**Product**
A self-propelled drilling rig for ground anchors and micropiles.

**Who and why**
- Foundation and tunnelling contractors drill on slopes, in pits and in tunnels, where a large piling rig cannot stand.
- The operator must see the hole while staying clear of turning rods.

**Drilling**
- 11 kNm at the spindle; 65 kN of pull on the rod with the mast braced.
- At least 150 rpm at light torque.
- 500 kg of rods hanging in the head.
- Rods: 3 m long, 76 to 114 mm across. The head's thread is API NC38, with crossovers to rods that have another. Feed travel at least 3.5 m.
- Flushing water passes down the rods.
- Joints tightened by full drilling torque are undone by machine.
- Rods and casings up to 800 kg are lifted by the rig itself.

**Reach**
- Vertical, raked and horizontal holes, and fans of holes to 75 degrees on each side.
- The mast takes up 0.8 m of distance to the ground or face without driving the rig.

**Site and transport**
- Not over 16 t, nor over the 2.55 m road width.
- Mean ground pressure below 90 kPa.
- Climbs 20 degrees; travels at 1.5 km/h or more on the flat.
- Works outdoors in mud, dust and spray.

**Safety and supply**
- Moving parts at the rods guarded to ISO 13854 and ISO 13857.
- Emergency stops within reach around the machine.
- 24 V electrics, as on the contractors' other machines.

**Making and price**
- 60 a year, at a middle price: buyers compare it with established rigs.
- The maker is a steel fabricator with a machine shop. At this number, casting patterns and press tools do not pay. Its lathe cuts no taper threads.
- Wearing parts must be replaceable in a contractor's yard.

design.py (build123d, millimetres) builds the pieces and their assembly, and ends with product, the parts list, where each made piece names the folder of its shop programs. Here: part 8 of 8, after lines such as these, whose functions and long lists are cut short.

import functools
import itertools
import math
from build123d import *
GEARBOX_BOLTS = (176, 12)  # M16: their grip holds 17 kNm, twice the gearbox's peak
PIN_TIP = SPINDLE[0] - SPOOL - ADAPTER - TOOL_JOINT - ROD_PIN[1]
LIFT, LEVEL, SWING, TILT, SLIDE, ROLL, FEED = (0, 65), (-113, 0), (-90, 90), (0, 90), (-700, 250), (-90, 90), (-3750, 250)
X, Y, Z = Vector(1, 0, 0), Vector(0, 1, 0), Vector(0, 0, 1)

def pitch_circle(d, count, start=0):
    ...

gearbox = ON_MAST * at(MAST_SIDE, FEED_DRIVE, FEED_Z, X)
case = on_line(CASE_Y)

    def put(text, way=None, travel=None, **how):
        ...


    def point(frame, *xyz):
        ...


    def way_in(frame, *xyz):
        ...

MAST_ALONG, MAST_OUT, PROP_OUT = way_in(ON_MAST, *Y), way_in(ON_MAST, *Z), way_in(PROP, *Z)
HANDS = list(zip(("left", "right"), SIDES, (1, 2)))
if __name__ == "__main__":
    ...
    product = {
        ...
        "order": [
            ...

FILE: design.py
            {"group": "rotary head", "steps": [
                put("Lower cover 1"), put("Main cup 1, Main cone 1", MAST_ALONG, 40), put("Pinion bearing outer 1, Pinion bearing inner 1", MAST_ALONG, 30),
                put("Pinion bearing outer 2, Pinion bearing inner 2", MAST_ALONG, 30), put("Spindle 1", MAST_ALONG, 100), put("Key 1", X, 170), put("Key 2", -MAST_OUT, 170),
                put("Key 3", -X, 170), put("Key 4", MAST_OUT, 120), put("Bull gear 1", MAST_ALONG, 200), put("Pinion 1", MAST_ALONG, 210), put("Pinion 2", MAST_ALONG, 210),
                put("Dowel 1-2", MAST_ALONG, 130), put("Case ring 1", MAST_ALONG, 210), put("Screw M12x70 1-8", -MAST_ALONG, 80), put("Dowel 3-4", MAST_ALONG, 30),
                put("Main cone 2", MAST_ALONG, 100), put("@upper cover", MAST_ALONG, 100), put("Screw M12x70 9-16", MAST_ALONG, 80),
                put("Lip seal 1", -MAST_ALONG, 60), put("Lip seal 2", MAST_ALONG, 70), put("Oil plug 3", -MAST_ALONG, 40), put("Oil plug 4", MAST_ALONG, 40),
                put("Seal cover 1", -MAST_ALONG, 60), put("Screw M8x20 1-8", -MAST_ALONG, 60), put("Sight glass 2", X, 20), put("Breather 1", MAST_ALONG, 60),
                put("Head motor 1, Head motor shaft 1", MAST_ALONG, 230), put("Head motor 2, Head motor shaft 2", MAST_ALONG, 230),
                put("Screw M12x35 1/7", path=[MAST_ALONG * 40, -MAST_OUT * 100]), put("Screw M12x35 2", path=[MAST_ALONG * 40, X * 360]),
                put("Screw M12x35 3", path=[MAST_ALONG * 40, -X * 40]), put("Screw M12x35 4", path=[MAST_ALONG * 40, -X * 100]), put("Screw M12x35 5", path=[MAST_ALONG * 40, X * 40]),
                put("Screw M12x35 6/8", path=[MAST_ALONG * 40, X * 100]), put("Swivel housing 1, Swivel stem 1", MAST_ALONG, 310), put("Screw M12x35 9-10", MAST_ALONG, 310),
                put("Dowel 16x40 1-5", -MAST_ALONG, 30), put("O ring 1", -MAST_ALONG, 30), put("Drive flange 1", -MAST_ALONG, 30), put("Screw M16x160 1-5", -MAST_ALONG, 220),
                put("Dowel 16x40 6-9", -MAST_ALONG, 30), put("O ring 2", -MAST_ALONG, 30), put("@rod adapter", -MAST_ALONG, 30),
                put("Screw M12x40 3-4/7-8", path=[MAST_ALONG * 50, MAST_OUT * 140]), put("Screw M12x40 1-2/5-6", path=[MAST_ALONG * 50, -MAST_OUT * 200]),
            ]},
            {"group": "carriage", "steps": [
                put("Carriage plate 1"), put("Chain anchor 1", MAST_OUT, 70), put("Head guard 1", MAST_OUT, 10), put("Guard end 1", -MAST_ALONG, 40),
            ]},
            {"group": "fitted carriage", "steps": [
                put("@rotary head"), put("@carriage", -MAST_OUT, 260), put("Bolt M16x50 17-22", -MAST_OUT, 60), put("Speed valve 1", MAST_ALONG, 600),
                put("Bolt M10x70 5-6", MAST_OUT, 470),
            ]},
            {"group": "holding clamp", "steps": [
                put("Clamp base 1"), put("Breakout lug 1-2", MAST_OUT, 10), put("Clamp bottom 1", MAST_OUT, 10), put("Clamp top 1", MAST_OUT, 10),
                put("Jaw guide 1", X, 120), put("Jaw guide 2", MAST_OUT, 70), put("Jaw guide 3", MAST_OUT, 70), put("Jaw guide 4", -X, 120), put("Clamp side 1", X, 100),
                put("Clamp side 2", -X, 40), put("Clamp wing 1", X, 380),
            ]},
            {"group": "breakout clamp", "steps": [
                put("Breaker bottom 1"), put("Jaw guide 5", MAST_ALONG, 10), put("Jaw guide 6", MAST_ALONG, 10), put("Jaw guide 7", MAST_ALONG, 10), put("Jaw guide 8", MAST_ALONG, 10),
                put("Clamp side 3", X, 10), put("Clamp side 4", -X, 10), put("Breaker top 1", MAST_ALONG, 20),
            ]},
            {"group": "breaker on its ring", "steps": [
                put("@breakout clamp"), put("Turn ring outer 1, Turn ring inner 1", -MAST_ALONG, 10), put("Screw M12x35 11-31", -MAST_ALONG, 60),
            ]},
            {"group": "clamps", "steps": [
                put("@holding clamp"), put("Breakout barrel 1, Breakout rod 1", path=[-X * 110, MAST_ALONG * 200]), put("Fork pin 4", MAST_ALONG, 90), put("Fork cap 7", X, 130),
                put("Bolt M12x25 11", path=[-MAST_ALONG * 40, X * 110]), put("@breaker on its ring", MAST_OUT, 300),
                put("Screw M12x40 22-24", path=[-MAST_ALONG * 60, -X * 160, -MAST_ALONG * 160]), put("Screw M12x40 25-27", path=[-MAST_ALONG * 60, X * 160, -MAST_ALONG * 160]),
                put("Screw M12x40 9-20", path=[-MAST_ALONG * 60, -X * 400]), put("Screw M12x40 21", path=[-MAST_ALONG * 60, X * 140]),
                put("Clamp barrel 1, Clamp ram 1", X, 40), put("Clamp barrel 2, Clamp ram 2", -X, 40),
                put("Screw M16x45 1-4", X, 290), put("Screw M16x45 5-8", -X, 290), put("Jaw 1", path=[-X * 143, -MAST_ALONG * 260]), put("Jaw 2", path=[X * 143, -MAST_ALONG * 260]),
                put("Screw M16x100 1", path=[-X * 170, -MAST_ALONG * 200]), put("Screw M16x100 2", path=[X * 170, -MAST_ALONG * 200]), put("Clamp gate 1", MAST_OUT, 50),
                put("Bolt M10x30 33-36", MAST_OUT, 60), put("Breaker barrel 1, Breaker ram 1", X, 290), put("Breaker barrel 2, Breaker ram 2", -X, 290), put("Screw M16x45 9-12", X, 280),
                put("Screw M16x45 13-16", -X, 280), put("Jaw 3", path=[-X * 143, MAST_ALONG * 170]), put("Jaw 4", path=[X * 143, MAST_ALONG * 170]),
                put("Screw M16x100 3", path=[-X * 170, MAST_ALONG * 110]), put("Screw M16x100 4", path=[X * 170, MAST_ALONG * 110]), put("Clamp gate 2", MAST_OUT, 50),
                put("Bolt M10x30 37-40", MAST_OUT, 60), put("Eye spacer 1", -MAST_OUT, 110), put("Breakout pin 1", MAST_ALONG, 200), put("Bolt M10x30 41-43", MAST_ALONG, 40),
            ]},
            {"group": "left cage side", "steps": [
                put("Cage flange 1"), put("Cage bracket 1", X, 10), put("Cage strut 1", X, 10), put("Left cage side 1", X, 30), put("Cage rail 1", MAST_OUT, 120),
            ]},
            {"group": "right cage side", "steps": [
                put("Cage flange 2"), put("Cage bracket 2", -X, 10), put("Cage strut 2", -X, 10), put("Cage side 1", -X, 30), put("Cage rail 2", MAST_OUT, 120),
            ]},
            {"group": "left door", "steps": [
                put("Door stile 1"), put("Door shaft 1", MAST_ALONG, 1060), put("Door rail 1", -X, 10), put("Door rail 2", -X, 10), put("Door post 1", -X, 10),
                put("Door panel 1", MAST_OUT, 20),
            ]},
            {"group": "glazed left door", "steps": [put("@left door"), put("Door pane 1", -MAST_OUT, 30)]},
            {"group": "right door", "steps": [
                put("Door stile 2"), put("Door shaft 2", MAST_ALONG, 1060), put("Door rail 3", X, 10), put("Door rail 4", X, 10), put("Door post 2", X, 10),
                put("Door panel 2", MAST_OUT, 20),
            ]},
            {"group": "glazed right door", "steps": [put("@right door"), put("Door pane 2", -MAST_OUT, 30)]},
            {"group": "sheave", "steps": [
                put("Sheave 1"), put("Sheave bearing outer 1, Sheave bearing inner 1", -X, 30), put("Sheave spacer 1", -X, 10), put("Sheave spacer 2", X, 10),
            ]},
            {"group": "fitted mast", "steps": [
                put("@mast"), put("Bolt M16x35 1-4", MAST_OUT, 60), put("Feed idler 1, Idler bearing ring 1", MAST_OUT, 160),
                *[put(f"Idler spacer {k}", path=[-MAST_ALONG * 160, -s * X * 70, MAST_OUT * 200]) for _, s, k in HANDS], put("Idler pin 1", -X, 420),
                put("Nut M20 2", path=[MAST_ALONG * 20, X * 50]), put("Nut M20 3", path=[MAST_ALONG * 20, -X * 50]), put("Bolt M20x150 1", path=[-MAST_ALONG * 160, X * 50]),
                put("Bolt M20x150 2", path=[-MAST_ALONG * 160, -X * 50]), put("Feed bearing housing 1, Feed bearing ring 1", path=[X * 20, -MAST_OUT * 390]),
                put("Bolt M12x30 1", path=[X * 40, -MAST_OUT * 220]), put("Bolt M12x30 2/6", path=[X * 40, -MAST_OUT * 260]), put("Bolt M12x30 3/5", path=[X * 40, -MAST_OUT * 350]),
                put("Bolt M12x30 4", path=[X * 40, MAST_OUT * 50]), put("Feed sprocket 1", MAST_OUT, 200), put("Feed gearbox 1, Feed shaft 1", X, 280),
                *[put(f"Bolt M16x35 {k}", path=[X * 40, way_in(gearbox, *place) * 3]) for k, place in enumerate(pitch_circle(*GEARBOX_BOLTS), 5)],
                put("Foot pad 1", -MAST_ALONG, 100), put("Bolt M12x40 1-4", -MAST_ALONG, 60), put("Hose coupling 1", Y, 130),
                put("Bolt M12x30 7-8", path=[-MAST_ALONG * 40, -MAST_OUT * 280]), put("Grommet 1-5", -Y, 90), put("Grommet 6", X, 90), put("Drag chain 1", MAST_OUT, 130),
                put("Bolt M8x25 1-4", MAST_OUT, 140), put("Winch frame 1, Winch drum 1", path=[-MAST_ALONG * 200, -Z * 4290]), put("Bolt M16x35 17-19", -X, 700),
                put("Mast module 1", -X, 150), put("Bolt M8x16 39-40", -X, 100), put("@sheave", MAST_OUT, 160), put("Sheave pin 1", -X, 80), put("Fork cap 6", -Y, 120),
                put("Bolt M12x25 10", path=[X * 40, MAST_OUT * 70]), put("Bolt M10x80 1", -X, 90), put("Lock nut 1", X, 30), put("Slide pad 1-4", MAST_OUT, 80),
                put("@fitted carriage", MAST_OUT, 40), put("Pad shim 1/3", -MAST_OUT, 480), put("Pad shim 2/4", -X, 80),
                put("Pad liner 1/3", path=[X * 28, MAST_ALONG * 290, -MAST_OUT * 200]), put("Pad liner 2/4", -X, 80), put("Pad sleeve 1-12", -MAST_OUT, 480),
                put("Pad keeper 1", path=[MAST_ALONG * 200, Y * 830]), put("Pad keeper 2/4", -X, 100), put("Pad keeper 3", -MAST_OUT, 190), put("Bolt M16x110 1-12", -MAST_OUT, 480),
                put("Feed chain 1", in_place="threaded"), put("Valve bank 1", -X, 80), put("Bolt M10x25 17-20", -X, 200),
                put("@clamps", MAST_OUT, 130), put("Bolt M20x45 1/4", MAST_OUT, 400), put("Bolt M20x45 2", path=[MAST_OUT * 60, X * 600]),
                put("Bolt M20x45 3", path=[MAST_OUT * 60, X * 650]), put("Bolt M20x45 5", path=[MAST_OUT * 60, X * 320]), put("Bolt M20x45 6", path=[MAST_OUT * 60, X * 370]),
                put("@left cage side", X, 350), put("@right cage side", -X, 300), put("Bolt M12x25 12/14/16", X, 360),
                put("Bolt M12x25 13/15/17", -X, 330), put("Stop button 3", X, 40), put("Nut M12 19", path=[-X * 60, -MAST_OUT * 900]),
                put("Stop button 4", MAST_ALONG, 40), put("Nut M12 20", path=[-MAST_ALONG * 20, -MAST_OUT * 200]),
                put("@glazed left door", MAST_ALONG, 4200), put("@glazed right door", MAST_ALONG, 4200), put("Door actuator 1, Door hub 1", MAST_ALONG, 130),
                put("Door actuator 2, Door hub 2", MAST_ALONG, 130), put("Screw M8x40 1-2", MAST_OUT, 70), put("Bolt M10x40 1-4", -MAST_OUT, 480), put("Hinge cap 1-2", -MAST_ALONG, 20),
                put("Bolt M12x20 1-2", -MAST_ALONG, 40), put("Safety edge 1-2", MAST_OUT, 50),
            ]},
            put("@fitted mast", MAST_OUT, 230), put("Bolt M20x60 25-27/29-31", MAST_OUT, 540), put("Bolt M20x60 17-19/21-23", path=[MAST_OUT * 65, X * 520]),
            put("Bolt M20x60 20/32", path=[MAST_OUT * 65, MAST_ALONG * 1500]), put("Bolt M20x60 24/28", path=[MAST_OUT * 65, -MAST_ALONG * 400, -X * 600]), put("Hook 1", -Y, 80),
        ],
        "show": [
            {"move": {"left foot": -25, "right foot": -25, "left track": 120, "right track": 120}, "seconds": 0.5},
            {"move": {"left foot": 0, "right foot": 0, "left jack": 379, "right jack": 379, "lift": 12, "levelling": -24, "tilt": 30, "swing": 15, "left door": 90, "right door": 90}, "seconds": 1.7},
            {"move": {"roll": -10, "slide": -400, "left door": 0, "right door": 0, "winch": 100}, "seconds": 0.8},
            {"move": {"feed": FEED[0], "spindle": -1440}, "seconds": 1.8, "steady": True},  # right-hand rods drill clockwise
            {"move": {"left jaw": 43, "right jaw": 43, "breakout": -35}, "seconds": 0.4},
            {"move": {"left breaker jaw": 39.5, "right breaker jaw": 39.5}, "seconds": 0.2},
            {"move": {"breakout": 0}, "seconds": 0.4},
            {"move": {"left breaker jaw": 0, "right breaker jaw": 0}, "seconds": 0.2},
            {"move": {"feed": 0, "spindle": -720}, "seconds": 0.8},
        ],
        "spec": {"grams": 14000000, "volts": 24, "loads": [
            {"joint": "spindle", "newton_metres": 11000},
            {"on": "Tool joint-1", "newtons": 65000, "way": -MAST_ALONG, "at": point(case, 0, 0, PIN_TIP)},
        ]},
    }
